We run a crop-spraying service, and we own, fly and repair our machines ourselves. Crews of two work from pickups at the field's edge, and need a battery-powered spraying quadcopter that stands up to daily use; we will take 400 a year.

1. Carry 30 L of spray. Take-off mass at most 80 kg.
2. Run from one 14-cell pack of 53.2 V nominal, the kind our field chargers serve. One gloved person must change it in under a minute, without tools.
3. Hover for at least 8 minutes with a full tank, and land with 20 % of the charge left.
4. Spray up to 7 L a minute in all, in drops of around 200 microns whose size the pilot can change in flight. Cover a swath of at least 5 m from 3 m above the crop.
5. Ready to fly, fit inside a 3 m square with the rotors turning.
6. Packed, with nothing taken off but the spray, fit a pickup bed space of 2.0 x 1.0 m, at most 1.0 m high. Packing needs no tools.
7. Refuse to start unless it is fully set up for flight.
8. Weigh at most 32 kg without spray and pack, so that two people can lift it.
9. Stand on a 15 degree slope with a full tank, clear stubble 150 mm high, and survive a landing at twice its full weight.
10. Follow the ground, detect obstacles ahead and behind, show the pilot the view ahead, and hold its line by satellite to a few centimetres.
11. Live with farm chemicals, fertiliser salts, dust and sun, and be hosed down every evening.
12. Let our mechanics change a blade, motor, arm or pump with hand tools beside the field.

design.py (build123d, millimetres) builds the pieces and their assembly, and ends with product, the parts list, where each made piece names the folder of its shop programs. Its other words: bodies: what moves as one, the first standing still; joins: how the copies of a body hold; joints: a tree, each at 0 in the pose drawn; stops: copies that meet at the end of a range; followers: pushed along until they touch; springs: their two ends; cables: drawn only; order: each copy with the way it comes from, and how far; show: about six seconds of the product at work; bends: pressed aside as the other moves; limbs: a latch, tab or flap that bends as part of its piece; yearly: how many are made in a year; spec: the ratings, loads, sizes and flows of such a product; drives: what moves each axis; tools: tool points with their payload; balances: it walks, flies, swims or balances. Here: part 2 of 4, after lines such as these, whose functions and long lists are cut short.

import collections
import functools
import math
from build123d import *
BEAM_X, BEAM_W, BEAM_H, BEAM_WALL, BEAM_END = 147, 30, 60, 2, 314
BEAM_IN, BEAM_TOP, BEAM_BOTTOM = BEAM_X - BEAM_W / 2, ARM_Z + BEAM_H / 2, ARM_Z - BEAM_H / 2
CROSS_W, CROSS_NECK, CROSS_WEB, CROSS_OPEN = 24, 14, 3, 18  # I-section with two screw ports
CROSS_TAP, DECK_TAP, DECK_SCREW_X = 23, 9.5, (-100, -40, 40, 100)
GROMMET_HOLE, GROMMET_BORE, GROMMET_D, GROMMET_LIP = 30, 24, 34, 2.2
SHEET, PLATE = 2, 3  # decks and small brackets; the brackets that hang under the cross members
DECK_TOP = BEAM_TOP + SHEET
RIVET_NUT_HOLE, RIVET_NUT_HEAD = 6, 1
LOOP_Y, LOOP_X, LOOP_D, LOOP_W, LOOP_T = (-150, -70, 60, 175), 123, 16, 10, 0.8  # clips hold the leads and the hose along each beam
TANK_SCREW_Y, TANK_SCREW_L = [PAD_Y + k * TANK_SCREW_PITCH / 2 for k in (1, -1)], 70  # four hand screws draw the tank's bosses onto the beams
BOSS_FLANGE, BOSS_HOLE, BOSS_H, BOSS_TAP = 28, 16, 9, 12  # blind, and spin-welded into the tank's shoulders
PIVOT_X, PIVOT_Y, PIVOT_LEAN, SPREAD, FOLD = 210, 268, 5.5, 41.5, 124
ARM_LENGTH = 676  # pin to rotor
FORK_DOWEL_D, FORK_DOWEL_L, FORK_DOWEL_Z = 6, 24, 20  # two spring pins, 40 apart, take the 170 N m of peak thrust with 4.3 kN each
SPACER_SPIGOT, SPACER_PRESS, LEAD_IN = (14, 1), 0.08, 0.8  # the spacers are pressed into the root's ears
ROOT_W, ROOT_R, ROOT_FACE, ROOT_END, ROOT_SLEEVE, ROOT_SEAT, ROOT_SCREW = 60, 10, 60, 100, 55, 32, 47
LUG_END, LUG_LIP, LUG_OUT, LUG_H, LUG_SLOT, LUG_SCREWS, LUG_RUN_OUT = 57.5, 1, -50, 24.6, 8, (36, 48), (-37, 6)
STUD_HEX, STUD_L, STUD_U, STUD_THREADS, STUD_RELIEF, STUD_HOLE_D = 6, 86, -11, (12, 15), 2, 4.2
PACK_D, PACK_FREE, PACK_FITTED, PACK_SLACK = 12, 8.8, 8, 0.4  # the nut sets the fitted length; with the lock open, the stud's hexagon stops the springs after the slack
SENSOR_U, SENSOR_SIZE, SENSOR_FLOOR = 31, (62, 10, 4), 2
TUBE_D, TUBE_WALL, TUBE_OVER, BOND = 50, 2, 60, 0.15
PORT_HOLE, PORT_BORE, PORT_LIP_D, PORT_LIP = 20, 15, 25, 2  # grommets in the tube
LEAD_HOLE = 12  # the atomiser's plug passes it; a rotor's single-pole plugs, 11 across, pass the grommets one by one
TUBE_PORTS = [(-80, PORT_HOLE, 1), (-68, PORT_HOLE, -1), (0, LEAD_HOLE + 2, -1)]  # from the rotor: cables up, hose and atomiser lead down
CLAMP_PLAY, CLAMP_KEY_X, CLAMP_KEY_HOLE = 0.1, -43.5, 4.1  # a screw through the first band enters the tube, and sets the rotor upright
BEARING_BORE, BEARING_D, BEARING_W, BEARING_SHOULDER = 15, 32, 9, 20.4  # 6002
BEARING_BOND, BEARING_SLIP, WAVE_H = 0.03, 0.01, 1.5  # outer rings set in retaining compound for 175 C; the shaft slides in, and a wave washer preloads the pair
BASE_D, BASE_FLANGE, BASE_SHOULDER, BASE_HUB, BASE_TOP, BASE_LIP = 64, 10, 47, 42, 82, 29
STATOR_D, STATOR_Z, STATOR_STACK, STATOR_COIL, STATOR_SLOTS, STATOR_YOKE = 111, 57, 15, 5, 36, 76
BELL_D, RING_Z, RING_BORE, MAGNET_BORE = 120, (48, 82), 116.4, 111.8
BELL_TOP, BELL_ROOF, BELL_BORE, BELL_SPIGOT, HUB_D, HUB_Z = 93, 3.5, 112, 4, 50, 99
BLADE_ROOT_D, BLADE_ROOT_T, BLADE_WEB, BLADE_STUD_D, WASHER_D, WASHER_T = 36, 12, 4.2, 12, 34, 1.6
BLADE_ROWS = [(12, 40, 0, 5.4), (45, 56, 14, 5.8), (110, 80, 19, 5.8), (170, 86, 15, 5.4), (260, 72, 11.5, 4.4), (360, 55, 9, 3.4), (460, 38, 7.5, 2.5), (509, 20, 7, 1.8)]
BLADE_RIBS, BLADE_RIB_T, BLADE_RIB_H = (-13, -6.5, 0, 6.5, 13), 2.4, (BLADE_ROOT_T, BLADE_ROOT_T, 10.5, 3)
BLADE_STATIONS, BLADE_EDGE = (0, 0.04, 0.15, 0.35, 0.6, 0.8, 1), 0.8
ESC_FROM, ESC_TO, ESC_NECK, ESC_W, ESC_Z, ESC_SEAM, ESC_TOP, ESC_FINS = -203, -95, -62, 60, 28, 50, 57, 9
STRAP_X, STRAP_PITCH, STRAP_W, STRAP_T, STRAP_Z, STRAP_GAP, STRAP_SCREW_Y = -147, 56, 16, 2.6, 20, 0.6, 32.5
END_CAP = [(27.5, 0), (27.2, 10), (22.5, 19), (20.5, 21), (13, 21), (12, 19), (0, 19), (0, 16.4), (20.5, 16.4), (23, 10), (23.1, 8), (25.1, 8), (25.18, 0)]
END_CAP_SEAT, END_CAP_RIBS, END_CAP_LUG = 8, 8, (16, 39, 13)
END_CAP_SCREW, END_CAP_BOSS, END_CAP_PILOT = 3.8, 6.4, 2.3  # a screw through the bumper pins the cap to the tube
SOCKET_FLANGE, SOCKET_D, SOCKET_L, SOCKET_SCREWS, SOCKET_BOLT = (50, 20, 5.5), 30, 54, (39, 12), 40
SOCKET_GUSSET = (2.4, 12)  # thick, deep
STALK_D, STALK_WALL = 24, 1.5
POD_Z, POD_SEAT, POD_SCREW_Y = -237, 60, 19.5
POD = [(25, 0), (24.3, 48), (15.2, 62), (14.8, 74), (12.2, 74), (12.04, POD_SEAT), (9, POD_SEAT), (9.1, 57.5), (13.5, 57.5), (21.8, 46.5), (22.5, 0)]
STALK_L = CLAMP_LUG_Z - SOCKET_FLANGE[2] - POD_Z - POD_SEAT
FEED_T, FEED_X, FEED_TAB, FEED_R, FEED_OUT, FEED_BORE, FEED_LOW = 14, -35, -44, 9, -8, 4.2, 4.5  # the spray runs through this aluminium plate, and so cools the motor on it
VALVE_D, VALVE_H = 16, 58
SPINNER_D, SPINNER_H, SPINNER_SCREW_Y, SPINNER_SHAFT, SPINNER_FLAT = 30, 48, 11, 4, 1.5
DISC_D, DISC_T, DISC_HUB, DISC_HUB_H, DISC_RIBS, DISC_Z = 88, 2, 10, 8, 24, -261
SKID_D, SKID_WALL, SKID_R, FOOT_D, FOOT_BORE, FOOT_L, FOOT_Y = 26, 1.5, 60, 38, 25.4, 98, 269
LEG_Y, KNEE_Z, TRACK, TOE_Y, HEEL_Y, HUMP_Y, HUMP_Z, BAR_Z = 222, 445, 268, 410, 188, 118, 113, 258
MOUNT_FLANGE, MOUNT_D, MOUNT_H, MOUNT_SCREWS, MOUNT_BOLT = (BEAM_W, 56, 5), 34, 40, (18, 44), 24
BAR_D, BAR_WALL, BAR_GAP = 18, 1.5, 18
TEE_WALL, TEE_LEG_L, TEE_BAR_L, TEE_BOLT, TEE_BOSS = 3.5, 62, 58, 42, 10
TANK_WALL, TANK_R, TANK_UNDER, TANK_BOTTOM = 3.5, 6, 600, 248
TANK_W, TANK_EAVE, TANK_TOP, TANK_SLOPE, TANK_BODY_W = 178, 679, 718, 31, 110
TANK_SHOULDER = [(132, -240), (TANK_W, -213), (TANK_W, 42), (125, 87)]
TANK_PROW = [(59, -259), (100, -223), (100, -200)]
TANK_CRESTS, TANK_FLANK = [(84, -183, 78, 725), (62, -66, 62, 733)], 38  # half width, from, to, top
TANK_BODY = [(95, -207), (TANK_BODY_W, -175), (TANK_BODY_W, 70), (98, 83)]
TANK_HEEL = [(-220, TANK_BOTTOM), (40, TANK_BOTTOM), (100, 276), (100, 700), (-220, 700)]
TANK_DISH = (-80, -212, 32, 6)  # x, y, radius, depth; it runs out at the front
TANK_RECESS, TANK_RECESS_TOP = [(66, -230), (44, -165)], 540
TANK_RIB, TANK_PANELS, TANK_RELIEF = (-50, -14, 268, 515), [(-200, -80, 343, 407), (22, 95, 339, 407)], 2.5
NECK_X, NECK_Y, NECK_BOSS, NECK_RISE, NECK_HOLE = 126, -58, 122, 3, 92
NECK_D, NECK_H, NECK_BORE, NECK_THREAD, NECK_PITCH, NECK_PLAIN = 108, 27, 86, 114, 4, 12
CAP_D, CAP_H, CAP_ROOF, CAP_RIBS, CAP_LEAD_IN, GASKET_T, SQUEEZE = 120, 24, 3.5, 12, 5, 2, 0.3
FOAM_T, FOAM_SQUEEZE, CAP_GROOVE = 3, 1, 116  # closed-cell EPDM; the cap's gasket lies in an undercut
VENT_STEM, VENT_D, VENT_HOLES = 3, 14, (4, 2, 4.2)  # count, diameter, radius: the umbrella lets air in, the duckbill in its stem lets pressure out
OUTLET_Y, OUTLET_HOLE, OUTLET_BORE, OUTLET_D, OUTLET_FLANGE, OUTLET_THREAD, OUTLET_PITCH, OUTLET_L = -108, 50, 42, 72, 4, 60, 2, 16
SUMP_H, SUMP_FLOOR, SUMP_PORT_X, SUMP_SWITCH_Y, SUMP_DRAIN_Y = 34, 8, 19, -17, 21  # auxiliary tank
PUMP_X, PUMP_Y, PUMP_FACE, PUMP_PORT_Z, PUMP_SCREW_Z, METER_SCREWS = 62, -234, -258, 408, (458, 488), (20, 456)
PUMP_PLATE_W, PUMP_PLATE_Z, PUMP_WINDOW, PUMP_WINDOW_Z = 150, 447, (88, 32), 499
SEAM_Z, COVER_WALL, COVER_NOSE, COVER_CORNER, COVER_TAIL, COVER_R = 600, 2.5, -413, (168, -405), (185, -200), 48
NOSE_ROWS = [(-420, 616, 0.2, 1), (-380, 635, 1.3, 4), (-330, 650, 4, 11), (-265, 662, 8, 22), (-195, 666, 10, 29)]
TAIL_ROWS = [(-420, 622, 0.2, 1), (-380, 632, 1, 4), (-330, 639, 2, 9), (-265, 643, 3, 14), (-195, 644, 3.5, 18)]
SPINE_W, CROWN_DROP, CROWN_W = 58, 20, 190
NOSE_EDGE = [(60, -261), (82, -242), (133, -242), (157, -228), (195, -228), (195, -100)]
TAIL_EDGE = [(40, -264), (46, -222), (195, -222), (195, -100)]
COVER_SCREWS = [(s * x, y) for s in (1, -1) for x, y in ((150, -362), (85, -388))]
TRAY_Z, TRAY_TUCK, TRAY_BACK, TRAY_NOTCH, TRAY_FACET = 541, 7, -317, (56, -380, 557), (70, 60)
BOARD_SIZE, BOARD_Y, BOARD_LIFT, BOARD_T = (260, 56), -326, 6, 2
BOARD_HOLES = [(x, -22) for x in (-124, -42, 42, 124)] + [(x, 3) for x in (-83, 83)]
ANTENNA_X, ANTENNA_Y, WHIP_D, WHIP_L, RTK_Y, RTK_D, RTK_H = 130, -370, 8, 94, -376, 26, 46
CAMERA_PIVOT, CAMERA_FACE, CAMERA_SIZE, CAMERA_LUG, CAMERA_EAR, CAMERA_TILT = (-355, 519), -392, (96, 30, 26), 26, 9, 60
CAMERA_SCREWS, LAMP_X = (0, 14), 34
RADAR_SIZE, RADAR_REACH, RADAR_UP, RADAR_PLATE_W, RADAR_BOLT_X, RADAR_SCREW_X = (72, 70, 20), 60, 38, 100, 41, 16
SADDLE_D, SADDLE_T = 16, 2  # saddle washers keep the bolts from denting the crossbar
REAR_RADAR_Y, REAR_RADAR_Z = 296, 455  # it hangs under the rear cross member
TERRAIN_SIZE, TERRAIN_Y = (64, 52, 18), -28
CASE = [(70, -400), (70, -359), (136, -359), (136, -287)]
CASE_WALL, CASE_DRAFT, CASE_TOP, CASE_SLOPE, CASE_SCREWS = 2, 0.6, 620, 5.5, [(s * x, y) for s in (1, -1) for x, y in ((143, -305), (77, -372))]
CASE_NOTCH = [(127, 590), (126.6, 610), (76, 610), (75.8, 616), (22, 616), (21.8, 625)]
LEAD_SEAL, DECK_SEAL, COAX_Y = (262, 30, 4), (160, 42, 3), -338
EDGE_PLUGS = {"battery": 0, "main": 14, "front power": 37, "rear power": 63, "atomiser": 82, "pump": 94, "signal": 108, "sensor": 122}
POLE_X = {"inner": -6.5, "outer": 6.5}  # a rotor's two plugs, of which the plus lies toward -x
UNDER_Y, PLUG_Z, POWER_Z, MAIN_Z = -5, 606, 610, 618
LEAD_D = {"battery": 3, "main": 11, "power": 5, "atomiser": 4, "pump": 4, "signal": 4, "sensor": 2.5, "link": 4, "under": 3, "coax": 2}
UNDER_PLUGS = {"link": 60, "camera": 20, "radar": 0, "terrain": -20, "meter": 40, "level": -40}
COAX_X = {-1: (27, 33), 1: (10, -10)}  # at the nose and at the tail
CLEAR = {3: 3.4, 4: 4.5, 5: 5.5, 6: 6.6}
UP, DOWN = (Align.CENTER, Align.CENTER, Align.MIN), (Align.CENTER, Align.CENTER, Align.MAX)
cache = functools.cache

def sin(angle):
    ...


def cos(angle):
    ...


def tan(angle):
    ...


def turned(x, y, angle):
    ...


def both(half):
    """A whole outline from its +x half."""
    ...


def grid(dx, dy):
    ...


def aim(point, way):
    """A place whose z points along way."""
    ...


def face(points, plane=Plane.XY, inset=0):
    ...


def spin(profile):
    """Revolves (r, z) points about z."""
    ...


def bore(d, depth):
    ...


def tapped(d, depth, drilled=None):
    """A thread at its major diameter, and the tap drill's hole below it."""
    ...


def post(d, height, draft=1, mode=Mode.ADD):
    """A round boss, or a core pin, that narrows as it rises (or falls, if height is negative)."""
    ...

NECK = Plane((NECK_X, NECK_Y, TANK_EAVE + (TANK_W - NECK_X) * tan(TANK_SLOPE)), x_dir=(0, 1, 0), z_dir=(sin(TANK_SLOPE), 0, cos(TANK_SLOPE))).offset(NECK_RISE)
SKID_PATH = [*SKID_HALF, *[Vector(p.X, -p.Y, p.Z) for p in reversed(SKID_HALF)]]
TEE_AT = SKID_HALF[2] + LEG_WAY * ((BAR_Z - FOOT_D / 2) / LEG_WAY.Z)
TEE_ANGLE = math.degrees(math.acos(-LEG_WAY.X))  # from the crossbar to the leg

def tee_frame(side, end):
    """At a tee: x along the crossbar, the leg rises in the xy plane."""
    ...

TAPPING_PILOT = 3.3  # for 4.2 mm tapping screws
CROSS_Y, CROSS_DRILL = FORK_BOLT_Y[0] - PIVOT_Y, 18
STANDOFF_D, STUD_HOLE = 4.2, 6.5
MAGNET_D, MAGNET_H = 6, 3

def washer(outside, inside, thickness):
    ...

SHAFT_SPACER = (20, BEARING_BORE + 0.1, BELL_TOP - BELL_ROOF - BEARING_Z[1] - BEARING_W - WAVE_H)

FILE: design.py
@cache
def make_blade_washer():
    return washer(WASHER_D, BLADE_STUD_D + 0.3, WASHER_T)


def foil(row, station, skin):
    """A point of a blade's section: station 0 is the leading edge; skin 1 is the back, -1 the face, 0 the camber line."""
    span, chord, pitch, thickness = row
    y = chord * (0.38 - station)
    camber = 0.12 * chord * station * (1 - station) if pitch else 0
    return Vector(span, y, y * tan(pitch) + camber + skin * (BLADE_EDGE / 2 + (thickness - BLADE_EDGE) * 1.3 * math.sqrt(station) * (1 - station)))


def blade_section(row):
    with BuildLine(mode=Mode.PRIVATE) as section:
        for skin in (1, -1):
            Spline(*[foil(row, s, skin) for s in BLADE_STATIONS])
        for edge in (0, 1):
            Line(foil(row, edge, 1), foil(row, edge, -1))
    return Face(section.wire())


@cache
def make_anticlockwise_blade():
    with BuildPart() as blade:
        loft([blade_section(row) for row in BLADE_ROWS])
        for way in (1, -1):
            post(BLADE_ROOT_D, way * BLADE_ROOT_T / 2)
        for y in BLADE_RIBS:
            spine = [Vector(x, y, 0) for x in (BLADE_ROWS[0][0], BLADE_ROOT_D / 2 + 1)] + [foil(row, 0.38 - y / row[1], 0) for row in BLADE_ROWS[1:3]]
            upper, lower = ([(p.X, p.Z + way * high / 2) for p, high in zip(spine, BLADE_RIB_H)] for way in (1, -1))
            extrude(face(upper + lower[::-1], Plane.XZ.offset(-y)), BLADE_RIB_T / 2, both=True)
        for way in (1, -1):  # the root is cored out between its eye, its rim and three spokes that lie along the pull
            with BuildSketch(Plane.XY.offset(way * BLADE_ROOT_T / 2)):
                Circle(BLADE_ROOT_D / 2 - BLADE_RIB_T)
                Circle(BLADE_STUD_D / 2 + 3.2, mode=Mode.SUBTRACT)
                with Locations(*[(0, y) for y in BLADE_RIBS[1:-1]]):
                    Rectangle(BLADE_ROOT_D, BLADE_RIB_T, mode=Mode.SUBTRACT)
            extrude(amount=-way * (BLADE_ROOT_T - BLADE_WEB) / 2, taper=1, mode=Mode.SUBTRACT)
        Cylinder(BLADE_STUD_D / 2 + 0.1, BLADE_ROOT_T, mode=Mode.SUBTRACT)
    return blade.part


@cache
def make_clockwise_blade():
    with BuildPart() as blade:
        add(make_anticlockwise_blade().mirror(Plane.XZ))
    return blade.part


def strap_trough(radius):
    """The tube's lower half and the two legs that rise from it."""
    with BuildSketch(Plane.YZ, mode=Mode.PRIVATE) as trough:
        with BuildLine():
            ThreePointArc((radius, 0), (0, -radius), (-radius, 0))
            Polyline((-radius, 0), (-radius - STRAP_Z * tan(1), STRAP_Z), (radius + STRAP_Z * tan(1), STRAP_Z), (radius, 0))
        make_face()
    return trough.sketch


STRAP_FLANGE = 4


@cache
def make_controller_strap():
    reach, deep = (STRAP_PITCH + STRAP_W) / 2, STRAP_Z + TUBE_D / 2 + STRAP_T + 1
    lean, web = deep * tan(1), 22
    side = both([(reach - STRAP_W - 1, STRAP_Z - web), (reach - STRAP_W + lean, STRAP_Z - deep), (reach - lean, STRAP_Z - deep), (reach, STRAP_Z)])
    with BuildPart() as strap:
        extrude(strap_trough(TUBE_D / 2 + STRAP_T), reach, both=True)
        extrude(face(side, Plane.XZ), TUBE_D, both=True, mode=Mode.INTERSECT)
        with BuildSketch(Plane.XY.offset(STRAP_Z)):
            RectangleRounded(2 * reach + 2, 2 * STRAP_SCREW_Y + 9, 4)
        extrude(amount=-STRAP_FLANGE, taper=1)
        extrude(strap_trough(TUBE_D / 2), reach + 2, both=True, mode=Mode.SUBTRACT)
        with Locations(*[(x, y, STRAP_Z) for x, y in grid(STRAP_PITCH, 2 * STRAP_SCREW_Y)]):
            bore(CLEAR[3], STRAP_FLANGE)
    return strap.part


END_CAP_CROSS = aim((0, -END_CAP_LUG[1], END_CAP_SCREW), (0, -1, 0))


@cache
def make_end_cap():
    wide, low, high = END_CAP_LUG
    with BuildPart() as cap:
        spin(END_CAP)
        for k in range(END_CAP_RIBS):
            with BuildSketch(Plane.XY.offset(END_CAP_SEAT + 1)):
                with Locations(Rot(0, 0, (k + 0.5) * 360 / END_CAP_RIBS) * Pos(24.8, 0)):
                    Rectangle(3.4, 2.6)
            extrude(amount=9, taper=1.5)
        with BuildSketch():  # hollow bumper under the tube
            with Locations((0, -(low + 26) / 2)):
                RectangleRounded(wide, low - 26, 2)
        extrude(amount=high, taper=1)
        with BuildSketch():
            with Locations((0, -(low + 26) / 2)):
                Rectangle(wide - 4.4, low - 26 - 5.5)
                Rectangle(END_CAP_BOSS, low, mode=Mode.SUBTRACT)
        extrude(amount=high - 2.5, taper=1, mode=Mode.SUBTRACT)
        with BuildSketch(Plane.XY.offset(high)):  # the boss is cored from outside
            with Locations((0, -(low + 27) / 2)):
                Rectangle(END_CAP_BOSS - 3.2, low - 27 - 3.6)
        extrude(amount=2 * END_CAP_SCREW - high - 0.5, taper=1, mode=Mode.SUBTRACT)
        with Locations(END_CAP_CROSS):
            bore(END_CAP_PILOT, END_CAP_LUG[1])
    return cap.part


# ---- Atomiser
SOCKET_CROSS = aim((0, SOCKET_D / 2, -SOCKET_BOLT), (0, 1, 0))


@cache
def socket_blank():
    """As moulded, before its cross hole is drilled."""
    length, wide, thick = SOCKET_FLANGE
    with BuildPart() as socket:
        with BuildSketch():
            RectangleRounded(length, wide, 3)
        extrude(amount=-thick, taper=1)
        post(SOCKET_D + 0.6, -SOCKET_L, 0.55)
        with BuildPart():
            extrude(face(both([(length / 2 - 1, -thick), (SOCKET_D / 2 - 1, -thick - SOCKET_GUSSET[1])]), Plane.XZ), wide, both=True)
            with BuildSketch():
                Rectangle(2 * length, SOCKET_GUSSET[0])
            extrude(amount=-SOCKET_L, taper=1, mode=Mode.INTERSECT)
        with Locations((0, 0, -SOCKET_L)):
            post(STALK_D + 1.05, SOCKET_L - thick, 0.55, Mode.SUBTRACT)
        bore(LEAD_HOLE + 2, thick)
        with GridLocations(*SOCKET_SCREWS, 2, 2):
            bore(CLEAR[3], thick)
    return socket.part


@cache
def make_stalk_socket():
    with BuildPart() as socket:
        add(socket_blank())
        with Locations(SOCKET_CROSS):
            bore(CLEAR[3], SOCKET_D)
    return socket.part


@cache
def make_stalk():
    with BuildPart() as stalk:
        Cylinder(STALK_D / 2, STALK_L, align=DOWN)
        bore(STALK_D - 2 * STALK_WALL, STALK_L)
        with Locations(aim((0, STALK_D, SOCKET_FLANGE[2] - SOCKET_BOLT), (0, 1, 0))):
            bore(CLEAR[3], 2 * STALK_D)
    return stalk.part


@cache
def make_pod():
    with BuildPart() as pod:
        spin(POD)
        with Locations((0, POD_SCREW_Y, POD_SEAT - 3), (0, -POD_SCREW_Y, POD_SEAT - 3)):  # screw bosses
            post(7.4, 3 - POD_SEAT, 0.55)
        revolve(face([(0, 0), *POD[:4], (0, POD[3][1])], Plane.XZ), Axis.Z, mode=Mode.INTERSECT)
        with Locations((0, POD_SCREW_Y), (0, -POD_SCREW_Y)):
            post(2.4, 24, 0.5, Mode.SUBTRACT)
        with Locations((0, POD_SCREW_Y, POD_SEAT), (0, -POD_SCREW_Y, POD_SEAT)):  # cored from above too
            post(3.8, 26 - POD_SEAT, 0.55, Mode.SUBTRACT)
    return pod.part


FEED_PORT, FEED_PORT_TAP, FEED_PORT_DRILL, FEED_PLUG = 10, 6, 10, 10


@cache
def make_distributor():
    with BuildPart() as plate:
        with BuildSketch() as outline:
            Circle(POD[0][0])
            with Locations((FEED_TAB / 2, 0)):
                SlotCenterToCenter(-FEED_TAB, 2 * FEED_R)
            fillet(outline.vertices().filter_by(lambda v: FEED_X < v.X < 0), 7)
        extrude(amount=-FEED_T)
        bore(SPINNER_SHAFT + 3, FEED_T)
        with Locations(*[(0, k * y) for k in (1, -1) for y in (POD_SCREW_Y, SPINNER_SCREW_Y)]):
            bore(CLEAR[3], FEED_T)
        with Locations((FEED_X, 0)):
            bore(FEED_PORT, FEED_PORT_TAP)
            bore(FEED_PORT - 1, FEED_PORT_DRILL)
        with Locations(aim((FEED_TAB - FEED_R, 0, FEED_LOW - FEED_T), (-1, 0, 0))):
            tapped(5, FEED_PLUG + 1.5, FEED_OUT - FEED_TAB + FEED_R)
        with Locations(aim((FEED_OUT, 0, -FEED_T), (0, 0, -1))):
            bore(FEED_BORE, FEED_LOW + 2.5)
    return plate.part


@cache
def make_spray_disc():
    with BuildPart() as disc:
        post(DISC_D, DISC_T, 30)
        post(DISC_HUB, DISC_HUB_H)
        with BuildSketch(Plane.XY.offset(DISC_T)):
            with PolarLocations(DISC_D / 2 - 14, DISC_RIBS):
                Rectangle(22, 1.2)
        extrude(amount=2)
        with BuildSketch():
            Circle(SPINNER_SHAFT / 2 + 0.05)
            with Locations((SPINNER_FLAT + 0.05, 0)):
                Rectangle(2, 6, align=(Align.MIN, Align.CENTER), mode=Mode.SUBTRACT)
        extrude(amount=DISC_HUB_H, mode=Mode.SUBTRACT)
    return disc.part


# ---- Landing gear
SKID_BOLTS = [*[Pos(-BEAM_X, 0, 0) * tee_frame(1, end) for end in (1, -1)], *[aim((0, end * LEG_Y, BEAM_BOTTOM - MOUNT_BOLT), (1, 0, 0)) for end in (1, -1)]]


@cache
def make_skid():
    points = [p - Vector(BEAM_X, 0, 0) for p in SKID_PATH]
    with BuildPart() as skid:
        with BuildLine() as path:
            FilletPolyline(*points, radius=SKID_R)
        with BuildSketch(Plane(points[0], z_dir=(0, 0, -1))):
            Circle(SKID_D / 2)
            Circle(SKID_D / 2 - SKID_WALL, mode=Mode.SUBTRACT)
        sweep(path=path.wire())
        with Locations(*SKID_BOLTS):
            Cylinder(CLEAR[4] / 2, SKID_D + 2, mode=Mode.SUBTRACT)
    return skid.part


@cache
def make_foot_sleeve():
    return washer(FOOT_D, FOOT_BORE, FOOT_L)


MOUNT_FLAT = BEAM_W / 2


@cache
def make_leg_mount():
    with BuildPart() as mount:
        with BuildSketch():
            RectangleRounded(*MOUNT_FLANGE[:2], 5)
            with GridLocations(*MOUNT_SCREWS, 2, 2):
                Circle(CLEAR[4] / 2, mode=Mode.SUBTRACT)
        extrude(amount=MOUNT_FLANGE[2])
        with BuildSketch(Plane.XY.offset(MOUNT_FLANGE[2])):
            Circle(MOUNT_D / 2)
            Rectangle(2 * MOUNT_FLAT, MOUNT_D, mode=Mode.INTERSECT)  # flats for the bolt's head and nut
            Circle(SKID_D / 2 + 0.1, mode=Mode.SUBTRACT)
        extrude(amount=MOUNT_H - MOUNT_FLANGE[2])
        with Locations(aim((MOUNT_D, 0, MOUNT_BOLT), (1, 0, 0))):
            bore(CLEAR[4], 2 * MOUNT_D)
    return mount.part


BAR_HALF = TEE_AT.X - BAR_GAP
BAR_BOLTS = [*[Pos(0, -TEE_AT.Y, -BAR_Z) * tee_frame(side, -1) * Pos(TEE_BOLT, 0, 0) for side in (1, -1)], *[Pos(k * RADAR_BOLT_X, 0, 0) for k in (1, -1)]]


@cache
def make_crossbar():
    with BuildPart() as bar:
        with BuildSketch(Plane.YZ):
            Circle(BAR_D / 2)
            Circle(BAR_D / 2 - BAR_WALL, mode=Mode.SUBTRACT)
        extrude(amount=BAR_HALF, both=True)
        with Locations(*BAR_BOLTS):
            Cylinder(CLEAR[4] / 2, BAR_D + 2, mode=Mode.SUBTRACT)
    return bar.part


TEE_LEG, TEE_BAR = aim((0, 0, 0), (cos(TEE_ANGLE), sin(TEE_ANGLE), 0)), aim((0, 0, 0), (1, 0, 0))
TEE_SEATS = [(0, SKID_D / 2 + TEE_WALL + 0.5), (TEE_BOLT, BAR_D / 2 + TEE_WALL + 0.5)]


@cache
def make_upper_tee_half():
    with BuildPart() as tee:
        with Locations(TEE_LEG):
            Cylinder(SKID_D / 2 + TEE_WALL, TEE_LEG_L + 2)
        with Locations(TEE_BAR):
            Cylinder(BAR_D / 2 + TEE_WALL, TEE_BAR_L + 1, align=UP)
        split(bisect_by=Plane.XY)
        ends = [turned(x, y, TEE_ANGLE) for x, y in ((TEE_LEG_L / 2, -18), (TEE_LEG_L / 2, 20), (-TEE_LEG_L / 2, 20), (-TEE_LEG_L / 2, -18))]
        extrude(face([*ends, (TEE_BAR_L, -20), (TEE_BAR_L, 20)]), 20, dir=(0, 0, 1), taper=1.5, mode=Mode.INTERSECT)
        extrude(face([turned(26, -12, TEE_ANGLE), (0, 0), turned(-26, -12, TEE_ANGLE), (TEE_BOLT - 4, -10), (TEE_BOLT - 4, 10)]), 2.5, dir=(0, 0, 1))  # gussets
        for x, seat in TEE_SEATS:
            with Locations((x, 0, seat - 6)):
                post(TEE_BOSS, 6, 2)
        with Locations(TEE_LEG):
            Cylinder(SKID_D / 2, 2 * TEE_LEG_L, mode=Mode.SUBTRACT)
        with Locations(TEE_BAR):
            Cylinder(BAR_D / 2, 2 * TEE_BAR_L, align=UP, mode=Mode.SUBTRACT)
        for x, seat in TEE_SEATS:
            with Locations((x, 0, seat)):
                bore(CLEAR[4], seat)
    return tee.part


@cache
def make_lower_tee_half():
    with BuildPart() as tee:
        add(make_upper_tee_half().mirror(Plane.XY))
    return tee.part


# ---- Tank
def lobe(plan, front, side=None):
    """A block with rounded edges, from its plan, front and side views."""
    with BuildPart(mode=Mode.PRIVATE) as block:
        extrude(face(both(plan)), 1000, both=True)
        extrude(face(both(front), Plane.XZ), 1000, both=True, mode=Mode.INTERSECT)
        if side:
            extrude(face(side, Plane.YZ), 1000, both=True, mode=Mode.INTERSECT)
        fillet(block.edges(), TANK_R)
    return block.part


def tank_field(y0, y1, z0, z1, rise):
    """A raised or sunk field in the left side."""
    with BuildPart(mode=Mode.PRIVATE) as panel:
        with BuildSketch(Plane.YZ.offset(TANK_BODY_W + rise)):
            with Locations(((y0 + y1) / 2, (z0 + z1) / 2)):
                RectangleRounded(y1 - y0 - 6, z1 - z0 - 6, 4)
        extrude(amount=-math.copysign(TANK_RELIEF + 1, rise), taper=-50)
    return panel.part


@cache
def tank_form():
    with BuildPart(mode=Mode.PRIVATE) as skin:
        add(lobe(TANK_BODY, [(TANK_W, 0), (TANK_W, TANK_UNDER + 20)], TANK_HEEL))
        add(lobe(TANK_RECESS, [(TANK_W, 0), (TANK_W, TANK_RECESS_TOP)]), mode=Mode.SUBTRACT)
        add(lobe(TANK_SHOULDER, [(TANK_W + 1, TANK_UNDER), (TANK_W + 1, TANK_EAVE - tan(TANK_SLOPE)), (TANK_W - (TANK_TOP - TANK_EAVE) / tan(TANK_SLOPE), TANK_TOP)]))
        add(lobe(TANK_PROW, [(TANK_W, TANK_UNDER + 4), (TANK_W, TANK_TOP - 2)]))
        for half, start, end, top in TANK_CRESTS:
            foot = half + TANK_FLANK
            add(lobe([(foot + 1, start), (foot + 1, end)], [(foot, TANK_EAVE), (foot, top - TANK_FLANK * tan(TANK_SLOPE)), (half, top)]))
        with BuildPart(mode=Mode.PRIVATE) as boss:
            with Locations(NECK):
                Cylinder(NECK_BOSS / 2, 46, align=DOWN)
            fillet(boss.edges().filter_by(GeomType.CIRCLE), TANK_R)
        add([boss.part, boss.part.mirror(Plane.YZ)])
        for field, rise in ((TANK_RIB, TANK_RELIEF), *[(panel, -TANK_RELIEF) for panel in TANK_PANELS]):
            add([tank_field(*field, rise), tank_field(*field, rise).mirror(Plane.YZ)], mode=Mode.ADD if rise > 0 else Mode.SUBTRACT)
    return skin.part


@cache
def tank_skin(inset=0):
    """The solid under the tank's skin, or so far inside it."""
    x, y, r, deep = TANK_DISH
    with BuildPart(mode=Mode.PRIVATE) as skin:
        add(offset(tank_form(), -inset, mode=Mode.PRIVATE) if inset else tank_form())
        with BuildSketch(Plane.XY.offset(TANK_TOP + r - deep)):
            with Locations((x, y - r)):
                SlotCenterToCenter(2 * r, 2 * (r + inset), rotation=90)
            split(bisect_by=Plane.YZ.offset(x))
        revolve(axis=Axis((x, y, TANK_TOP + r - deep), (0, 1, 0)), mode=Mode.SUBTRACT)
    return skin.part


NECKS = [NECK.location, Plane((-NECK.origin.X, NECK.origin.Y, NECK.origin.Z), x_dir=(0, 1, 0), z_dir=(-NECK.z_dir.X, 0, NECK.z_dir.Z)).location]
TANK_BOSSES = [aim((side * BEAM_X, y, TANK_UNDER), (0, 0, -1)) for side in (1, -1) for y in TANK_SCREW_Y]
TANK_PORTS = [*[(at, NECK_HOLE) for at in NECKS], *[(at, BOSS_HOLE) for at in TANK_BOSSES], (aim((0, OUTLET_Y, TANK_BOTTOM), (0, 0, -1)), OUTLET_HOLE)]


@cache
def make_tank():
    with BuildPart() as tank:
        add(tank_skin())
        add(tank_skin(TANK_WALL), mode=Mode.SUBTRACT)
        for at, d in TANK_PORTS:
            with Locations(at):
                bore(d, TANK_WALL + 1)
    return tank.part


NECK_OUTSIDE = [(NECK_HOLE / 2 - 0.1, -TANK_WALL), (NECK_HOLE / 2 - 0.1, 0), (NECK_D / 2, 0), (NECK_D / 2, NECK_PLAIN), (NECK_THREAD / 2, NECK_PLAIN), (NECK_THREAD / 2, NECK_H - 4), (NECK_THREAD / 2 - 4, NECK_H)]
SCREEN_LEDGE, SCREEN_RIM = 99, 2


@cache
def make_filler_neck():
    with BuildPart() as neck:
        spin([*NECK_OUTSIDE, (NECK_BORE / 2, NECK_H), (NECK_BORE / 2, -TANK_WALL)])
        with Locations((0, 0, NECK_H)):
            bore(SCREEN_LEDGE, SCREEN_RIM)
    return neck.part


CAP_DEPTH, CAP_MINOR = CAP_H - CAP_ROOF, NECK_THREAD - 1.083 * NECK_PITCH


@cache
def cap_blank():
    """As moulded, before its thread is cut."""
    core, r = CAP_MINOR / 2 - 0.1, CAP_D / 2
    with BuildPart() as cap:
        spin([(r, 0), (r - 0.4, CAP_H - 0.5), (r - 1.4, CAP_H + 1), (r - 5, CAP_H + 1), (r - 6, CAP_H), (VENT_STEM / 2, CAP_H), (VENT_STEM / 2, CAP_DEPTH), (core - 0.3, CAP_DEPTH), (core, 0)])
        with BuildSketch():
            with PolarLocations(r - 0.5, CAP_RIBS):
                Rectangle(4, 4.2)
        extrude(amount=CAP_H - 2, taper=1)
        with Locations((0, 0, CAP_H)), PolarLocations(VENT_HOLES[2], VENT_HOLES[0]):
            bore(VENT_HOLES[1], CAP_ROOF)
    return cap.part


@cache
def make_filler_cap():
    with BuildPart() as cap:
        add(cap_blank())
        Cylinder(NECK_THREAD / 2, CAP_DEPTH, align=UP, mode=Mode.SUBTRACT)
        with Locations((0, 0, CAP_DEPTH)):
            bore(CAP_GROOVE, FOAM_T)
    return cap.part


CAP_GASKET, OUTLET_GASKET = (CAP_GROOVE - 0.4, SCREEN_LEDGE - 3), (OUTLET_D, OUTLET_THREAD + 0.4)


@cache
def make_cap_gasket():
    return washer(*CAP_GASKET, FOAM_T)


OUTLET_OUTSIDE = [(OUTLET_HOLE / 2 - 0.1, -TANK_WALL), (OUTLET_HOLE / 2 - 0.1, 0), (OUTLET_D / 2, 0), (OUTLET_D / 2, OUTLET_FLANGE), (OUTLET_THREAD / 2 - 1.5, OUTLET_FLANGE), (OUTLET_THREAD / 2 - 1.5, OUTLET_FLANGE + 4),
                  (OUTLET_THREAD / 2, OUTLET_FLANGE + 4), (OUTLET_THREAD / 2, OUTLET_FLANGE + OUTLET_L - 1.5), (OUTLET_THREAD / 2 - 1.5, OUTLET_FLANGE + OUTLET_L)]


@cache
def make_outlet_neck():
    with BuildPart() as neck:
        spin([*OUTLET_OUTSIDE, (OUTLET_BORE / 2, OUTLET_FLANGE + OUTLET_L), (OUTLET_BORE / 2, -TANK_WALL)])
    return neck.part


@cache
def make_outlet_gasket():
    return washer(*OUTLET_GASKET, GASKET_T)


SUMP_PORTS, SUMP_PORT = [(SUMP_PORT_X, 4), (-SUMP_PORT_X, 4), (0, SUMP_SWITCH_Y), (0, SUMP_DRAIN_Y)], 12


@cache
def make_auxiliary_tank():
    with BuildPart() as cup:
        Cylinder(OUTLET_D / 2, SUMP_H, align=UP)
        chamfer(cup.edges().sort_by(Axis.Z)[0], 2)
        with Locations((0, 0, SUMP_H)):
            bore(OUTLET_THREAD, SUMP_H - SUMP_FLOOR)
        with Locations(*[(x, y, SUMP_FLOOR) for x, y in SUMP_PORTS]):
            bore(SUMP_PORT, SUMP_FLOOR)
    return cup.part


# ---- Bent brackets: the base lies on z = 0, and flanges rise from it
def bent_strip(start, end, height, width, flanges, thickness=SHEET):
    """A strip from y = start to y = end; flanges names the ends that are bent up, at a radius of one thickness."""
    points = [(start, height)] * ("start" in flanges) + [(start, 0), (end, 0)] + [(end, height)] * ("end" in flanges)
    inner = [(y + thickness * ((y == start and "start" in flanges) - (y == end and "end" in flanges)), max(z, thickness)) for y, z in points]
    with BuildPart(mode=Mode.PRIVATE) as strip:
        with BuildSketch(Plane.YZ):
            with BuildLine():
                FilletPolyline(*points, radius=2 * thickness)
                FilletPolyline(*inner, radius=thickness)
                Line(points[0], inner[0])
                Line(points[-1], inner[-1])
            make_face()
        extrude(amount=width / 2, both=True)
    return strip.part


@cache
def make_pump_bracket():
    drop, face_y = BEAM_BOTTOM - PUMP_PLATE_Z, PUMP_FACE - CROSS_Y
    with BuildPart() as bracket:
        add(bent_strip(-CROSS_W / 2, face_y, drop, PUMP_PLATE_W, ["end"], PLATE))
        with Locations(*[(x, 0, PLATE) for x in DECK_SCREW_X[1:3]]):
            bore(CLEAR[4], PLATE)
        with BuildSketch(Plane.XZ.offset(-face_y)):
            with Locations(*[(x, BEAM_BOTTOM - z) for x, z in both([*[(PUMP_X, z) for z in PUMP_SCREW_Z], (METER_SCREWS[0] / 2, METER_SCREWS[1])])]):
                Circle(CLEAR[4] / 2)
            with Locations((0, BEAM_BOTTOM - PUMP_WINDOW_Z)):
                RectangleRounded(*PUMP_WINDOW, 8)
        extrude(amount=PLATE, mode=Mode.SUBTRACT)
    return bracket.part


@cache
def make_radar_bracket():
    with BuildPart() as bracket:
        add(bent_strip(-RADAR_REACH, BAR_D / 2 + 2, RADAR_UP + 10, RADAR_PLATE_W, ["start"]))
        with BuildSketch(Plane.XZ) as front:  # the flange is narrower than the radar
            add(face(both([(RADAR_PLATE_W / 2, 0), (RADAR_PLATE_W / 2, 14), (RADAR_SCREW_X + 10, 24), (RADAR_SCREW_X + 10, RADAR_UP + 10)])))
            with Locations(*both([(RADAR_SCREW_X, RADAR_UP)])):
                Circle(CLEAR[4] / 2, mode=Mode.SUBTRACT)
        extrude(amount=2 * RADAR_REACH, both=True, mode=Mode.INTERSECT)
        with Locations(*[(x, y, SHEET) for x, y in both([(RADAR_BOLT_X, 0), (RADAR_SCREW_X, TERRAIN_Y)])]):
            bore(CLEAR[4], SHEET)
    return bracket.part


@cache
def make_rear_radar_bracket():
    drop, foot = BEAM_BOTTOM - REAR_RADAR_Z, RADAR_SCREW_X + 10
    with BuildPart() as bracket:
        add(bent_strip(-CROSS_W / 2, REAR_RADAR_Y + CROSS_Y, drop + 10, RADAR_PLATE_W, ["end"], PLATE))
        with BuildSketch(Plane.XZ):
            add(face(both([(RADAR_PLATE_W / 2, 0), (RADAR_PLATE_W / 2, 16), (foot, drop - 10), (foot, drop + 10)])))
            with Locations(*both([(RADAR_SCREW_X, drop)])):
                Circle(CLEAR[4] / 2, mode=Mode.SUBTRACT)
        extrude(amount=CROSS_W, both=True, mode=Mode.INTERSECT)
        with Locations(*[(x, 0, PLATE) for x in DECK_SCREW_X[1:3]]):
            bore(CLEAR[4], PLATE)
    return bracket.part


CAMERA_DROP = TRAY_Z - CAMERA_PIVOT[1]

@cache
def make_camera_bracket():
    half, back = CAMERA_LUG / 2 + SHEET, CAMERA_SCREWS[1] + 6
    with BuildPart() as bracket:
        add(bent_strip(-half, half, CAMERA_DROP + CAMERA_EAR, 2 * back, ["start", "end"]))
        with BuildSketch(Plane.XZ):
            add(face([(-CAMERA_EAR, 0), (back, 0), (back, 12), (CAMERA_EAR * cos(45), CAMERA_DROP + CAMERA_EAR * sin(45)), (-CAMERA_EAR, CAMERA_DROP)]))
            with Locations((0, CAMERA_DROP)):
                Circle(CAMERA_EAR)
                Circle(CLEAR[4] / 2, mode=Mode.SUBTRACT)
        extrude(amount=half, both=True, mode=Mode.INTERSECT)
        with Locations(*[(x, 0, SHEET) for x in CAMERA_SCREWS]):
            bore(CLEAR[3], SHEET)
    return bracket.part


# ---- Covers, all drawn at the front end
def cover_plan(z, inset):
    (x, y), (tail_x, tail_y) = COVER_CORNER, COVER_TAIL
    with BuildSketch(Plane.XY.offset(z), mode=Mode.PRIVATE) as plan:
        with BuildLine():
            ThreePointArc((inset - x, y + inset), (0, COVER_NOSE + inset), (x - inset, y + inset))
            Polyline((x - inset, y + inset), (tail_x - inset, tail_y), (inset - tail_x, tail_y), (inset - x, y + inset))
        make_face()
        fillet(plan.vertices().sort_by(Axis.Y)[:2], COVER_R - inset)
    return plan.sketch


def crown_section(y, z, spine, flank):
    cheek = [(x, y, z - CROWN_DROP * ((x - SPINE_W) / (CROWN_W - SPINE_W)) ** 2.4) for x in (SPINE_W + flank, 110, 150, CROWN_W)]
    with BuildLine(mode=Mode.PRIVATE) as section:
        for side in (1, -1):
            Spline(*[(side * x, y, h) for x, y, h in cheek])
            Line((side * SPINE_W, y, z + spine), (side * cheek[0][0], y, cheek[0][2]))
        Line((-SPINE_W, y, z + spine), (SPINE_W, y, z + spine))
        Polyline(cheek[-1], (CROWN_W, y, TRAY_Z), (-CROWN_W, y, TRAY_Z), (-CROWN_W, y, cheek[-1][2]))
    return Face(section.wire())


def hood(rows, inset):
    """The solid under an upper cover's skin, or so far inside it."""
    with BuildPart(mode=Mode.PRIVATE) as body:
        loft([cover_plan(SEAM_Z - (inset > 0), inset), cover_plan(SEAM_Z + 100, inset + 5)], ruled=True)
        loft([crown_section(y, z - 1.06 * inset, spine, flank) for y, z, spine, flank in rows], mode=Mode.INTERSECT)
        brow = body.edges().filter_by(lambda e: e.bounding_box().min.Z > SEAM_Z + 2 and e.center().Y < COVER_TAIL[1] - 1 and (abs(e.center().X) > 125 or e.center().Y < -400))
        fillet(brow, 4 - inset)
    return body.part


def upper_cover(rows, edge):
    skin, mid_wall = hood(rows, 0), hood(rows, COVER_WALL / 3)
    with BuildPart() as cover:
        add(skin)
        add(hood(rows, COVER_WALL), mode=Mode.SUBTRACT)
        for x, y in COVER_SCREWS:  # bosses that stand on the deck
            roof = max(p.Z for p, _ in skin.find_intersection_points(Axis((x, y, 0), (0, 0, 1))))
            with BuildPart():
                with Locations((x, y, DECK_TOP)):
                    Box(10, 10, SEAM_Z - DECK_TOP, align=UP)
                add(mid_wall)
                with Locations((x, y, roof + 2)):
                    post(8.7, DECK_TOP - roof - 2, 0.55, Mode.INTERSECT)
            with Locations((x, y, DECK_TOP)):
                post(TAPPING_PILOT + 0.2, roof - DECK_TOP - 3, 0.52, Mode.SUBTRACT)
        extrude(face(both(edge)), 1000, both=True, mode=Mode.SUBTRACT)
    return cover.part


@cache
def make_nose_cover():
    return upper_cover(NOSE_ROWS, NOSE_EDGE)


@cache
def make_tail_cover():
    with BuildPart() as cover:
        add(upper_cover(TAIL_ROWS, TAIL_EDGE))
        with Locations(*[(x, y, SEAM_Z + 60) for x, y in both([(ANTENNA_X, RTK_Y)])]):
            post(RTK_D + 2.5, -60, 0.55, Mode.SUBTRACT)
    return cover.part


def tub(inset):
    """The solid of a lower cover, or of the room so far inside it."""
    wide, back, high = TRAY_NOTCH
    with BuildPart(mode=Mode.PRIVATE) as body:
        loft([cover_plan(TRAY_Z + inset, TRAY_TUCK + inset), cover_plan(SEAM_Z + (inset > 0), inset)], ruled=True)
        fillet(body.edges().group_by(Axis.Z)[0], 6 - inset)
        facet = [face(both([(half + 14 + inset / 2, y - 12 + inset), (half + inset / 2, y + inset)]), Plane.XY.offset(z)) for half, y, z in ((TRAY_FACET[1], COVER_NOSE + 13, TRAY_Z - 1), (TRAY_FACET[0], COVER_NOSE - 1, SEAM_Z - 1))]
        loft(facet, ruled=True, mode=Mode.SUBTRACT)
        with BuildSketch(Plane.XY.offset(high + inset)):  # arch over the camera
            with Locations((0, back - 30)):
                RectangleRounded(2 * (wide - 12 + inset / 2), 60 + inset, 8)
        extrude(amount=TRAY_Z - high - 2 - inset, taper=-35, mode=Mode.SUBTRACT)
    return body.part


WELL_D, WELL_FLOOR = 10.2, 2.5


def tray_back():
    """What lies behind a lower cover's open end."""
    return face([(TRAY_BACK, TRAY_Z - 5), (0, TRAY_Z - 5), (0, SEAM_Z + 5), (TRAY_BACK - 2, SEAM_Z + 5)], Plane.YZ)


@cache
def make_lower_cover():
    rise = BEAM_TOP - TRAY_Z
    with BuildPart() as tray:
        add(tub(0))
        add(tub(COVER_WALL), mode=Mode.SUBTRACT)
        with Locations(*[(x, y, TRAY_Z + 1) for x, y in COVER_SCREWS]):  # screw wells
            post(WELL_D + 4.6, rise - 1, 0.55)
        with Locations(*[(x, y, TRAY_Z) for x, y in COVER_SCREWS]):
            post(WELL_D, rise - WELL_FLOOR, 0.55, Mode.SUBTRACT)
        with Locations(*[(x, y, BEAM_TOP) for x, y in COVER_SCREWS]):
            bore(CLEAR[4], WELL_FLOOR)
        for places, d in (([(0, CAMERA_PIVOT[0] + y) for y in CAMERA_SCREWS], CLEAR[3]), (both([(ANTENNA_X, ANTENNA_Y)]), STUD_HOLE)):
            with Locations(*[(x, y, TRAY_Z + COVER_WALL) for x, y in places]):
                bore(d, COVER_WALL)
        extrude(tray_back(), 200, both=True, mode=Mode.SUBTRACT)
    return tray.part


@cache
def bare_board():
    with BuildPart() as board:
        with BuildSketch():
            Rectangle(*BOARD_SIZE)
            with Locations(*BOARD_HOLES):
                Circle(1.6, mode=Mode.SUBTRACT)
        extrude(amount=BOARD_T)
    return board.part


def make_flight_board():
    return bare_board()


def make_power_board():
    return bare_board()


CASE_RIM, CASE_EAR = DECK_TOP + FOAM_T - FOAM_SQUEEZE, DECK_TOP + BOARD_LIFT
CASE_BACK = CASE[-1][1]


def case_plan(inset, z=0):
    with BuildSketch(Plane.XY.offset(z), mode=Mode.PRIVATE) as plan:
        add(face(both(CASE), inset=inset))
        fillet(plan.vertices(), 4)
    return plan.sketch


def case_body(inset):
    """The solid under a case's skin, or so far inside it."""
    with BuildPart(mode=Mode.PRIVATE) as body:
        extrude(case_plan(inset, CASE_RIM), 40, dir=(0, 0, 1), taper=CASE_DRAFT)
        split(bisect_by=Plane((0, CASE[0][1], CASE_TOP - inset), z_dir=(0, -sin(CASE_SLOPE), cos(CASE_SLOPE))), keep=Keep.BOTTOM)
    return body.part


def case_ears():
    """They stop on the deck's standoffs, and so set the gasket's squeeze."""
    with BuildSketch(Plane.XY.offset(CASE_EAR), mode=Mode.PRIVATE) as ears:
        with Locations(*CASE_SCREWS):
            RectangleRounded(16, 14, 2)
    return ears.sketch


@cache
def make_board_case():
    with BuildPart() as case:
        add(case_body(0))
        extrude(case_ears(), CASE_WALL)
        with Locations(*[(x, y, CASE_EAR + CASE_WALL) for x, y in CASE_SCREWS]):
            bore(CLEAR[3], CASE_WALL)
        add(case_body(CASE_WALL), mode=Mode.SUBTRACT)
        extrude(face(both(CASE_NOTCH), Plane.XZ.offset(-CASE_BACK)), 2 * CASE_WALL, both=True, mode=Mode.SUBTRACT)
    return case.part


GASKET_OUTSIDE = both([(x + 1, y + (1 if y == CASE_BACK else -1)) for x, y in CASE])
GASKET_INSIDE = both([(x - 3.5, y + (-CASE_WALL - LEAD_SEAL[2] - 1 if y == CASE_BACK else 3.5)) for x, y in CASE])


@cache
def make_case_gasket():
    with BuildPart() as gasket:
        with BuildSketch():
            add(face(GASKET_OUTSIDE))
            add(face(GASKET_INSIDE), mode=Mode.SUBTRACT)
        extrude(amount=FOAM_T)
    return gasket.part


def lead_seal_holes(end):
    """(x, y, d) in the seal that stands behind a case's notch."""
    rows = [(EDGE_PLUGS[kind], PLUG_Z, LEAD_D[kind]) for kind in ("signal", "sensor", "atomiser", "pump")[:4 if end > 0 else 2]]
    if end > 0:
        rows += [(EDGE_PLUGS["main"], MAIN_Z, LEAD_D["main"]), *[(EDGE_PLUGS[rotor] + x, POWER_Z, LEAD_D["power"]) for rotor in ("front power", "rear power") for x in POLE_X.values()]]
    rows = [(side * x, z, d) for x, z, d in rows for side in (1, -1)] + [(EDGE_PLUGS["battery"], PLUG_Z, LEAD_D["battery"])] * (end > 0)
    return [(x, z - CASE_RIM - LEAD_SEAL[1] / 2, d) for x, z, d in rows]


def deck_seal_holes(end):
    """(x, y, d) in the seal under a deck's window."""
    plugs = list(UNDER_PLUGS)[:3 if end > 0 else None]
    return [(UNDER_PLUGS[plug], UNDER_Y, LEAD_D.get(plug, LEAD_D["under"])) for plug in plugs] + [(x, COAX_Y - BOARD_Y, LEAD_D["coax"]) for x in COAX_X[end]]


def seal(size, holes):
    """A knife slit, which closes again, leads into each hole; the slits aren't drawn."""
    with BuildPart() as pad:
        with BuildSketch():
            Rectangle(*size[:2])
            for x, y, d in holes:
                with Locations((x, y)):
                    Circle(d / 2, mode=Mode.SUBTRACT)
        extrude(amount=size[2])
    return pad.part


@cache
def make_front_lead_seal():
    return seal(LEAD_SEAL, lead_seal_holes(-1))


@cache
def make_rear_lead_seal():
    return seal(LEAD_SEAL, lead_seal_holes(1))


@cache
def make_front_deck_seal():
    return seal(DECK_SEAL, deck_seal_holes(-1))


@cache
def make_rear_deck_seal():
    return seal(DECK_SEAL, deck_seal_holes(1))


# ---- Bought units
TUBE_ROLL = math.degrees(math.asin(sin(PIVOT_LEAN) * cos(SPREAD)))  # of a tube's holes from upright, one way or the other


@cache
def make_arm_tube():
    with BuildPart() as tube:
        with BuildSketch(Plane.YZ.offset(ROOT_SEAT)):
            Circle(TUBE_D / 2)
            Circle(TUBE_D / 2 - TUBE_WALL, mode=Mode.SUBTRACT)
        extrude(amount=ARM_LENGTH + TUBE_OVER - ROOT_SEAT)
        chamfer(tube.edges().filter_by(GeomType.CIRCLE).group_by(SortBy.RADIUS)[-1], LEAD_IN)
        with Locations(*[Rot(k * TUBE_ROLL, 0, 0) * aim((ARM_LENGTH + CLAMP_KEY_X, k * TUBE_D / 2, 0), (0, k, 0)) for k in (1, -1)]):
            bore(CLAMP_KEY_HOLE, TUBE_D / 4)
        for x, d, way in [*[(ARM_LENGTH + x, d, way) for x, d, way in TUBE_PORTS], (ROOT_SCREW, 5.1, 1), (ROOT_SCREW, 5.1, -1), (ARM_LENGTH + TUBE_OVER - END_CAP_SEAT + END_CAP_SCREW, 3, -1)]:
            with Locations(aim((x, 0, way * TUBE_D / 2), (0, 0, way))):
                bore(d, TUBE_D / 2)
    return tube.part


@cache
def make_stator():
    with BuildPart() as stator:
        with Locations((0, 0, STATOR_Z)):
            Cylinder(STATOR_D / 2, STATOR_STACK, align=UP)
        with Locations((0, 0, STATOR_Z - STATOR_COIL)):
            add(washer(STATOR_D - 5, STATOR_YOKE + 4, STATOR_STACK + 2 * STATOR_COIL))
        with BuildSketch():
            with PolarLocations((STATOR_D + STATOR_YOKE) / 4 + 2, STATOR_SLOTS):
                Rectangle((STATOR_D - STATOR_YOKE) / 2 + 2, 1.6)
            with PolarLocations((STATOR_YOKE + BASE_SHOULDER) / 4 - 1, 6):
                SlotOverall(20, 9, rotation=90)
            Circle(BASE_HUB / 2 + 0.025)
        extrude(amount=BELL_TOP, mode=Mode.SUBTRACT)
    return stator.part


@cache
def make_magnet_ring():
    with BuildPart() as ring:
        spin([(BELL_D / 2, RING_Z[0]), (BELL_D / 2, RING_Z[1]), (RING_BORE / 2, RING_Z[1]), (RING_BORE / 2, STATOR_Z + STATOR_STACK + 1), (MAGNET_BORE / 2, STATOR_Z + STATOR_STACK + 1), (MAGNET_BORE / 2, STATOR_Z - 1), (RING_BORE / 2, STATOR_Z - 1), (RING_BORE / 2, RING_Z[0])])
    return ring.part


@cache
def make_bearing_inner():
    return washer(BEARING_SHOULDER, BEARING_BORE, BEARING_W)


@cache
def make_bearing_outer():
    with BuildPart() as ring:
        spin([(BEARING_D / 2, 0), (BEARING_D / 2, BEARING_W), (13.3, BEARING_W), (13.3, BEARING_W - 0.3), (BEARING_SHOULDER / 2 + 0.1, BEARING_W - 0.3), (BEARING_SHOULDER / 2 + 0.1, 0.3), (13.3, 0.3), (13.3, 0)])
    return ring.part


@cache
def circlip(groove):
    with BuildPart() as ring:
        with BuildSketch():
            with Locations((0, 0.4)):
                Circle(groove / 2 + 1.6)
            with Locations((0, -groove / 2 - 1)):
                RectangleRounded(9, 3.6, 1)
            Circle(groove / 2, mode=Mode.SUBTRACT)
            Rectangle(3.3, 12, align=(Align.CENTER, Align.MAX), mode=Mode.SUBTRACT)
        extrude(amount=1)
    return ring.part


ESC_SCREWS = [(STRAP_X + x, y) for x, y in grid(STRAP_PITCH, 2 * STRAP_SCREW_Y)]


@cache
def make_speed_controller():
    with BuildPart() as esc:
        with Locations(((ESC_FROM + ESC_TO) / 2, 0, ESC_Z)):
            Box(ESC_TO - ESC_FROM, ESC_W, ESC_TOP - ESC_Z, align=UP)
        fillet(esc.edges().filter_by(Axis.Z), 6)
        chamfer(esc.edges().group_by(Axis.Z)[-1], 2)
        with BuildSketch(Plane.XY.offset(ESC_SEAM)):  # seam under the finned lid
            with Locations(((ESC_FROM + ESC_TO) / 2, 0)):
                Rectangle(ESC_TO - ESC_FROM, ESC_W)
                RectangleRounded(ESC_TO - ESC_FROM - 1.6, ESC_W - 1.6, 5.2, mode=Mode.SUBTRACT)
        extrude(amount=1, mode=Mode.SUBTRACT)
        with Locations((ESC_FROM + 3, 0, ESC_Z + 3)):  # status lamp
            Box(8, ESC_W - 20, ESC_TOP - ESC_Z + 2, align=UP)
        with Locations(*[(x, y, ESC_Z) for x, y in ESC_SCREWS]):  # bosses over the strap's screws
            Cylinder(3.8, ESC_SEAM - ESC_Z - 8, align=UP)
        with Locations((ESC_FROM + 11, 0, ESC_TOP)):
            with GridLocations(5.5, 0, ESC_FINS, 1, align=Align.MIN):
                Box(2.5, ESC_W - 8, 5, align=UP)
        with Locations((ESC_TO - 24, 0, ESC_TOP)):
            Box(40, ESC_W - 8, 5, align=UP)
        with Locations(((ESC_TO + ESC_NECK) / 2, 0, ESC_Z)):  # cable hood
            Box(ESC_NECK - ESC_TO, ESC_W - 14, ESC_TOP - ESC_Z - 3, align=UP)
            with GridLocations(11, 0, 2, 1):
                Box(4, ESC_W - 10, ESC_TOP - ESC_Z, align=UP)
        with Locations((STRAP_X, 0, STRAP_Z + STRAP_GAP)):  # saddle
            Box(STRAP_PITCH + STRAP_W, 2 * STRAP_SCREW_Y + 8, ESC_Z - STRAP_Z + 4, align=UP)
        with Locations(aim((ESC_TO, 0, 0), (1, 0, 0))):
            bore(TUBE_D, ESC_TO - ESC_FROM)
        with Locations(*[aim((x, y, STRAP_Z), (0, 0, -1)) for x, y in ESC_SCREWS]):
            bore(3, 10)
    return esc.part


@cache
def make_arm_sensor():
    with BuildPart() as sensor:
        with BuildSketch():
            with Locations((SENSOR_U + SENSOR_SIZE[0] / 2, 0)):
                RectangleRounded(*SENSOR_SIZE[:2], 2)
        extrude(amount=SENSOR_SIZE[2])
        with Locations(*[(u, 0, SENSOR_SIZE[2]) for u in LUG_SCREWS]):
            bore(CLEAR[3], SENSOR_SIZE[2])
            bore(6.5, SENSOR_SIZE[2] - SENSOR_FLOOR)
    return sensor.part


@cache
def make_magnet():
    with BuildPart() as magnet:
        Cylinder(MAGNET_D / 2, MAGNET_H, align=UP)
        chamfer(magnet.edges().filter_by(GeomType.CIRCLE), 0.15)
    return magnet.part


@cache
def make_cable_seal():
    with BuildPart() as seal:
        spin([(GROMMET_BORE / 2, GROMMET_LIP), (GROMMET_D / 2, GROMMET_LIP), (GROMMET_D / 2, 0), (GROMMET_HOLE / 2, 0), (GROMMET_HOLE / 2, -BEAM_WALL), (GROMMET_D / 2, -BEAM_WALL), (GROMMET_D / 2, -BEAM_WALL - GROMMET_LIP), (GROMMET_BORE / 2, -BEAM_WALL - GROMMET_LIP)])
    return seal.part


@cache
def make_tube_grommet():
    """As it lies in the tube's curved wall; the origin is on the tube's axis."""
    with BuildPart() as grommet:
        for d, lip in ((PORT_LIP_D, PORT_LIP), (PORT_HOLE, 0)):
            with BuildPart():
                Cylinder(d / 2, TUBE_D, align=UP)
                with BuildSketch(Plane.YZ):
                    for k, r in enumerate([TUBE_D / 2 + lip, TUBE_D / 2, TUBE_D / 2 - TUBE_WALL, TUBE_D / 2 - TUBE_WALL - lip] if lip else [TUBE_D / 2, TUBE_D / 2 - TUBE_WALL]):
                        Circle(r, mode=Mode.SUBTRACT if k % 2 else Mode.ADD)
                extrude(amount=d, both=True, mode=Mode.INTERSECT)
        Cylinder(PORT_BORE / 2, TUBE_D, align=UP, mode=Mode.SUBTRACT)
    return grommet.part


@cache
def make_rivet_nut():
    """Drawn before its neck is folded."""
    with BuildPart() as nut:
        spin([(2.35, RIVET_NUT_HEAD), (4.5, RIVET_NUT_HEAD), (4.5, 0), (2.95, 0), (2.95, -9.6), (2.55, -10), (2, -10), (2, -5.5), (2.35, -5.5)])
    return nut.part


@cache
def make_lead_clip():
    """The origin is where its tab lies on the rivet nut; the loop stands beside the beam."""
    reach, r = LOOP_X - BEAM_X, LOOP_D / 2
    with BuildPart() as clip:
        with BuildSketch(Plane.XZ):
            with Locations((reach, r)):
                Circle(r + LOOP_T)
                Circle(r, mode=Mode.SUBTRACT)
            with Locations((reach, 0)):
                Rectangle(LOOP_W / 2 - reach, 2 * LOOP_T, align=(Align.MIN, Align.MAX))
        extrude(amount=LOOP_W / 2, both=True)
        bore(CLEAR[4], 2 * LOOP_T)
    return clip.part


@cache
def make_fork_pin():
    """Drawn without its slit."""
    with BuildPart() as pin:
        r = FORK_DOWEL_D / 2
        spin([(r - 1.2, 0), (r, 0), (r, 1.2 - FORK_DOWEL_L), (r - 0.4, -FORK_DOWEL_L), (r - 1.2, -FORK_DOWEL_L)])
    return pin.part


@cache
def make_lock_spring():
    """The pack as it is fitted; its discs aren't drawn singly."""
    return washer(PACK_D, STUD_HOLE_D, PACK_FITTED)


@cache
def make_wave_washer():
    """Drawn as the ring that it fills."""
    return washer(SHAFT_SPACER[0], BEARING_BORE + 0.4, WAVE_H)


BOSS_FOOT = TANK_UNDER - BEAM_TOP


@cache
def make_tank_boss():
    """The origin is where its flange lies on the tank."""
    with BuildPart() as boss:
        r = BOSS_HOLE / 2 - 0.1
        spin([(0, -BOSS_H), (r - 1, -BOSS_H), (r, 1 - BOSS_H), (r, 0), (BOSS_FLANGE / 2, 0), (BOSS_FLANGE / 2, BOSS_FOOT), (0, BOSS_FOOT)])
        with Locations((0, 0, BOSS_FOOT)):
            bore(6, BOSS_TAP)
    return boss.part


@cache
def make_tank_screw():
    with BuildPart() as screw:
        spin([(0, -TANK_SCREW_L), (2.3, -TANK_SCREW_L), (3, 0.7 - TANK_SCREW_L), (3, 0), (13, 0), (13, 3), (9, 5), (9, 7), (13, 9), (13, 15), (11, 16), (0, 16)])
        with Locations((0, 0, 16)), PolarLocations(14.5, 6):
            bore(8, 10)
    return screw.part


@cache
def make_saddle_washer():
    """The origin is on the tube's axis."""
    with BuildPart() as saddle:
        with Locations((0, 0, BAR_D / 2 + SADDLE_T)):
            Cylinder(SADDLE_D / 2, SADDLE_T + 4, align=DOWN)
            bore(CLEAR[4], BAR_D)
        Cylinder(BAR_D / 2, 2 * SADDLE_D, rotation=(0, 90, 0), mode=Mode.SUBTRACT)
    return saddle.part


@cache
def make_atomiser_motor():
    with BuildPart() as motor:
        Cylinder(SPINNER_D / 2, SPINNER_H, align=UP)
        chamfer(motor.edges().sort_by(Axis.Z)[-1], 2)
        with Locations(aim((0, 0, 0), (0, 0, -1))):
            bore(SPINNER_SHAFT + 2.1, SPINNER_H - 6)
            with Locations((0, SPINNER_SCREW_Y), (0, -SPINNER_SCREW_Y), (SPINNER_SCREW_Y, 0), (-SPINNER_SCREW_Y, 0)):
                bore(3, 8)
    return motor.part


DISC_SEAT, DISC_FOOT = DISC_Z + DISC_HUB_H - POD_Z, DISC_Z - POD_Z


@cache
def make_atomiser_shaft():
    with BuildPart() as shaft:
        r = SPINNER_SHAFT / 2
        spin([(0, SPINNER_H - 6.05), (r + 1, SPINNER_H - 6.05), (r + 1, DISC_SEAT), (r, DISC_SEAT), (r, DISC_FOOT - 6), (0, DISC_FOOT - 6)])
        with Locations((SPINNER_FLAT, 0, DISC_FOOT - 6)):
            Box(2, 6, DISC_HUB_H + 6, align=(Align.MIN, Align.CENTER, Align.MIN), mode=Mode.SUBTRACT)
    return shaft.part


@cache
def make_feed_valve():
    with BuildPart() as valve:
        spin([(2.5, -5.5), (FEED_PORT / 2, -5.5), (FEED_PORT / 2, 0), (VALVE_D / 2, 0), (VALVE_D / 2, 34), (6.5, 36), (6.5, VALVE_H - 4), (5, VALVE_H - 4), (5, VALVE_H - 2), (6.5, VALVE_H - 2), (6.5, VALVE_H), (4.1, VALVE_H), (4.1, VALVE_H - 16), (2.5, VALVE_H - 16)])
        with Locations((-VALVE_D / 2 - 2, 0, 4)):  # spring housing, with its cap
            Cylinder(4.5, 28, align=UP)
            with Locations((0, 0, 28)):
                Cylinder(5.5, 4, align=DOWN)
    return valve.part


SUCTION_D, DELIVERY_D, PORT_L, PUSH_IN = 12, 8, 7, 16


def push_in_port(d, length):
    """A boss along z with its release collar, for a tube of outside diameter d."""
    r = d / 2
    with BuildPart(mode=Mode.PRIVATE) as port:
        spin([(0, 0), (r + 3.5, 0), (r + 3.5, length - 3), (r + 1, length - 3), (r + 1, length - 2), (r + 2.5, length - 2), (r + 2.5, length), (0, length)])
    return port.part


PUMP_HEAD, PUMP_TAIL, PUMP_TOP, METER_W, METER_TOP = 46, 16, 94, 40, 58
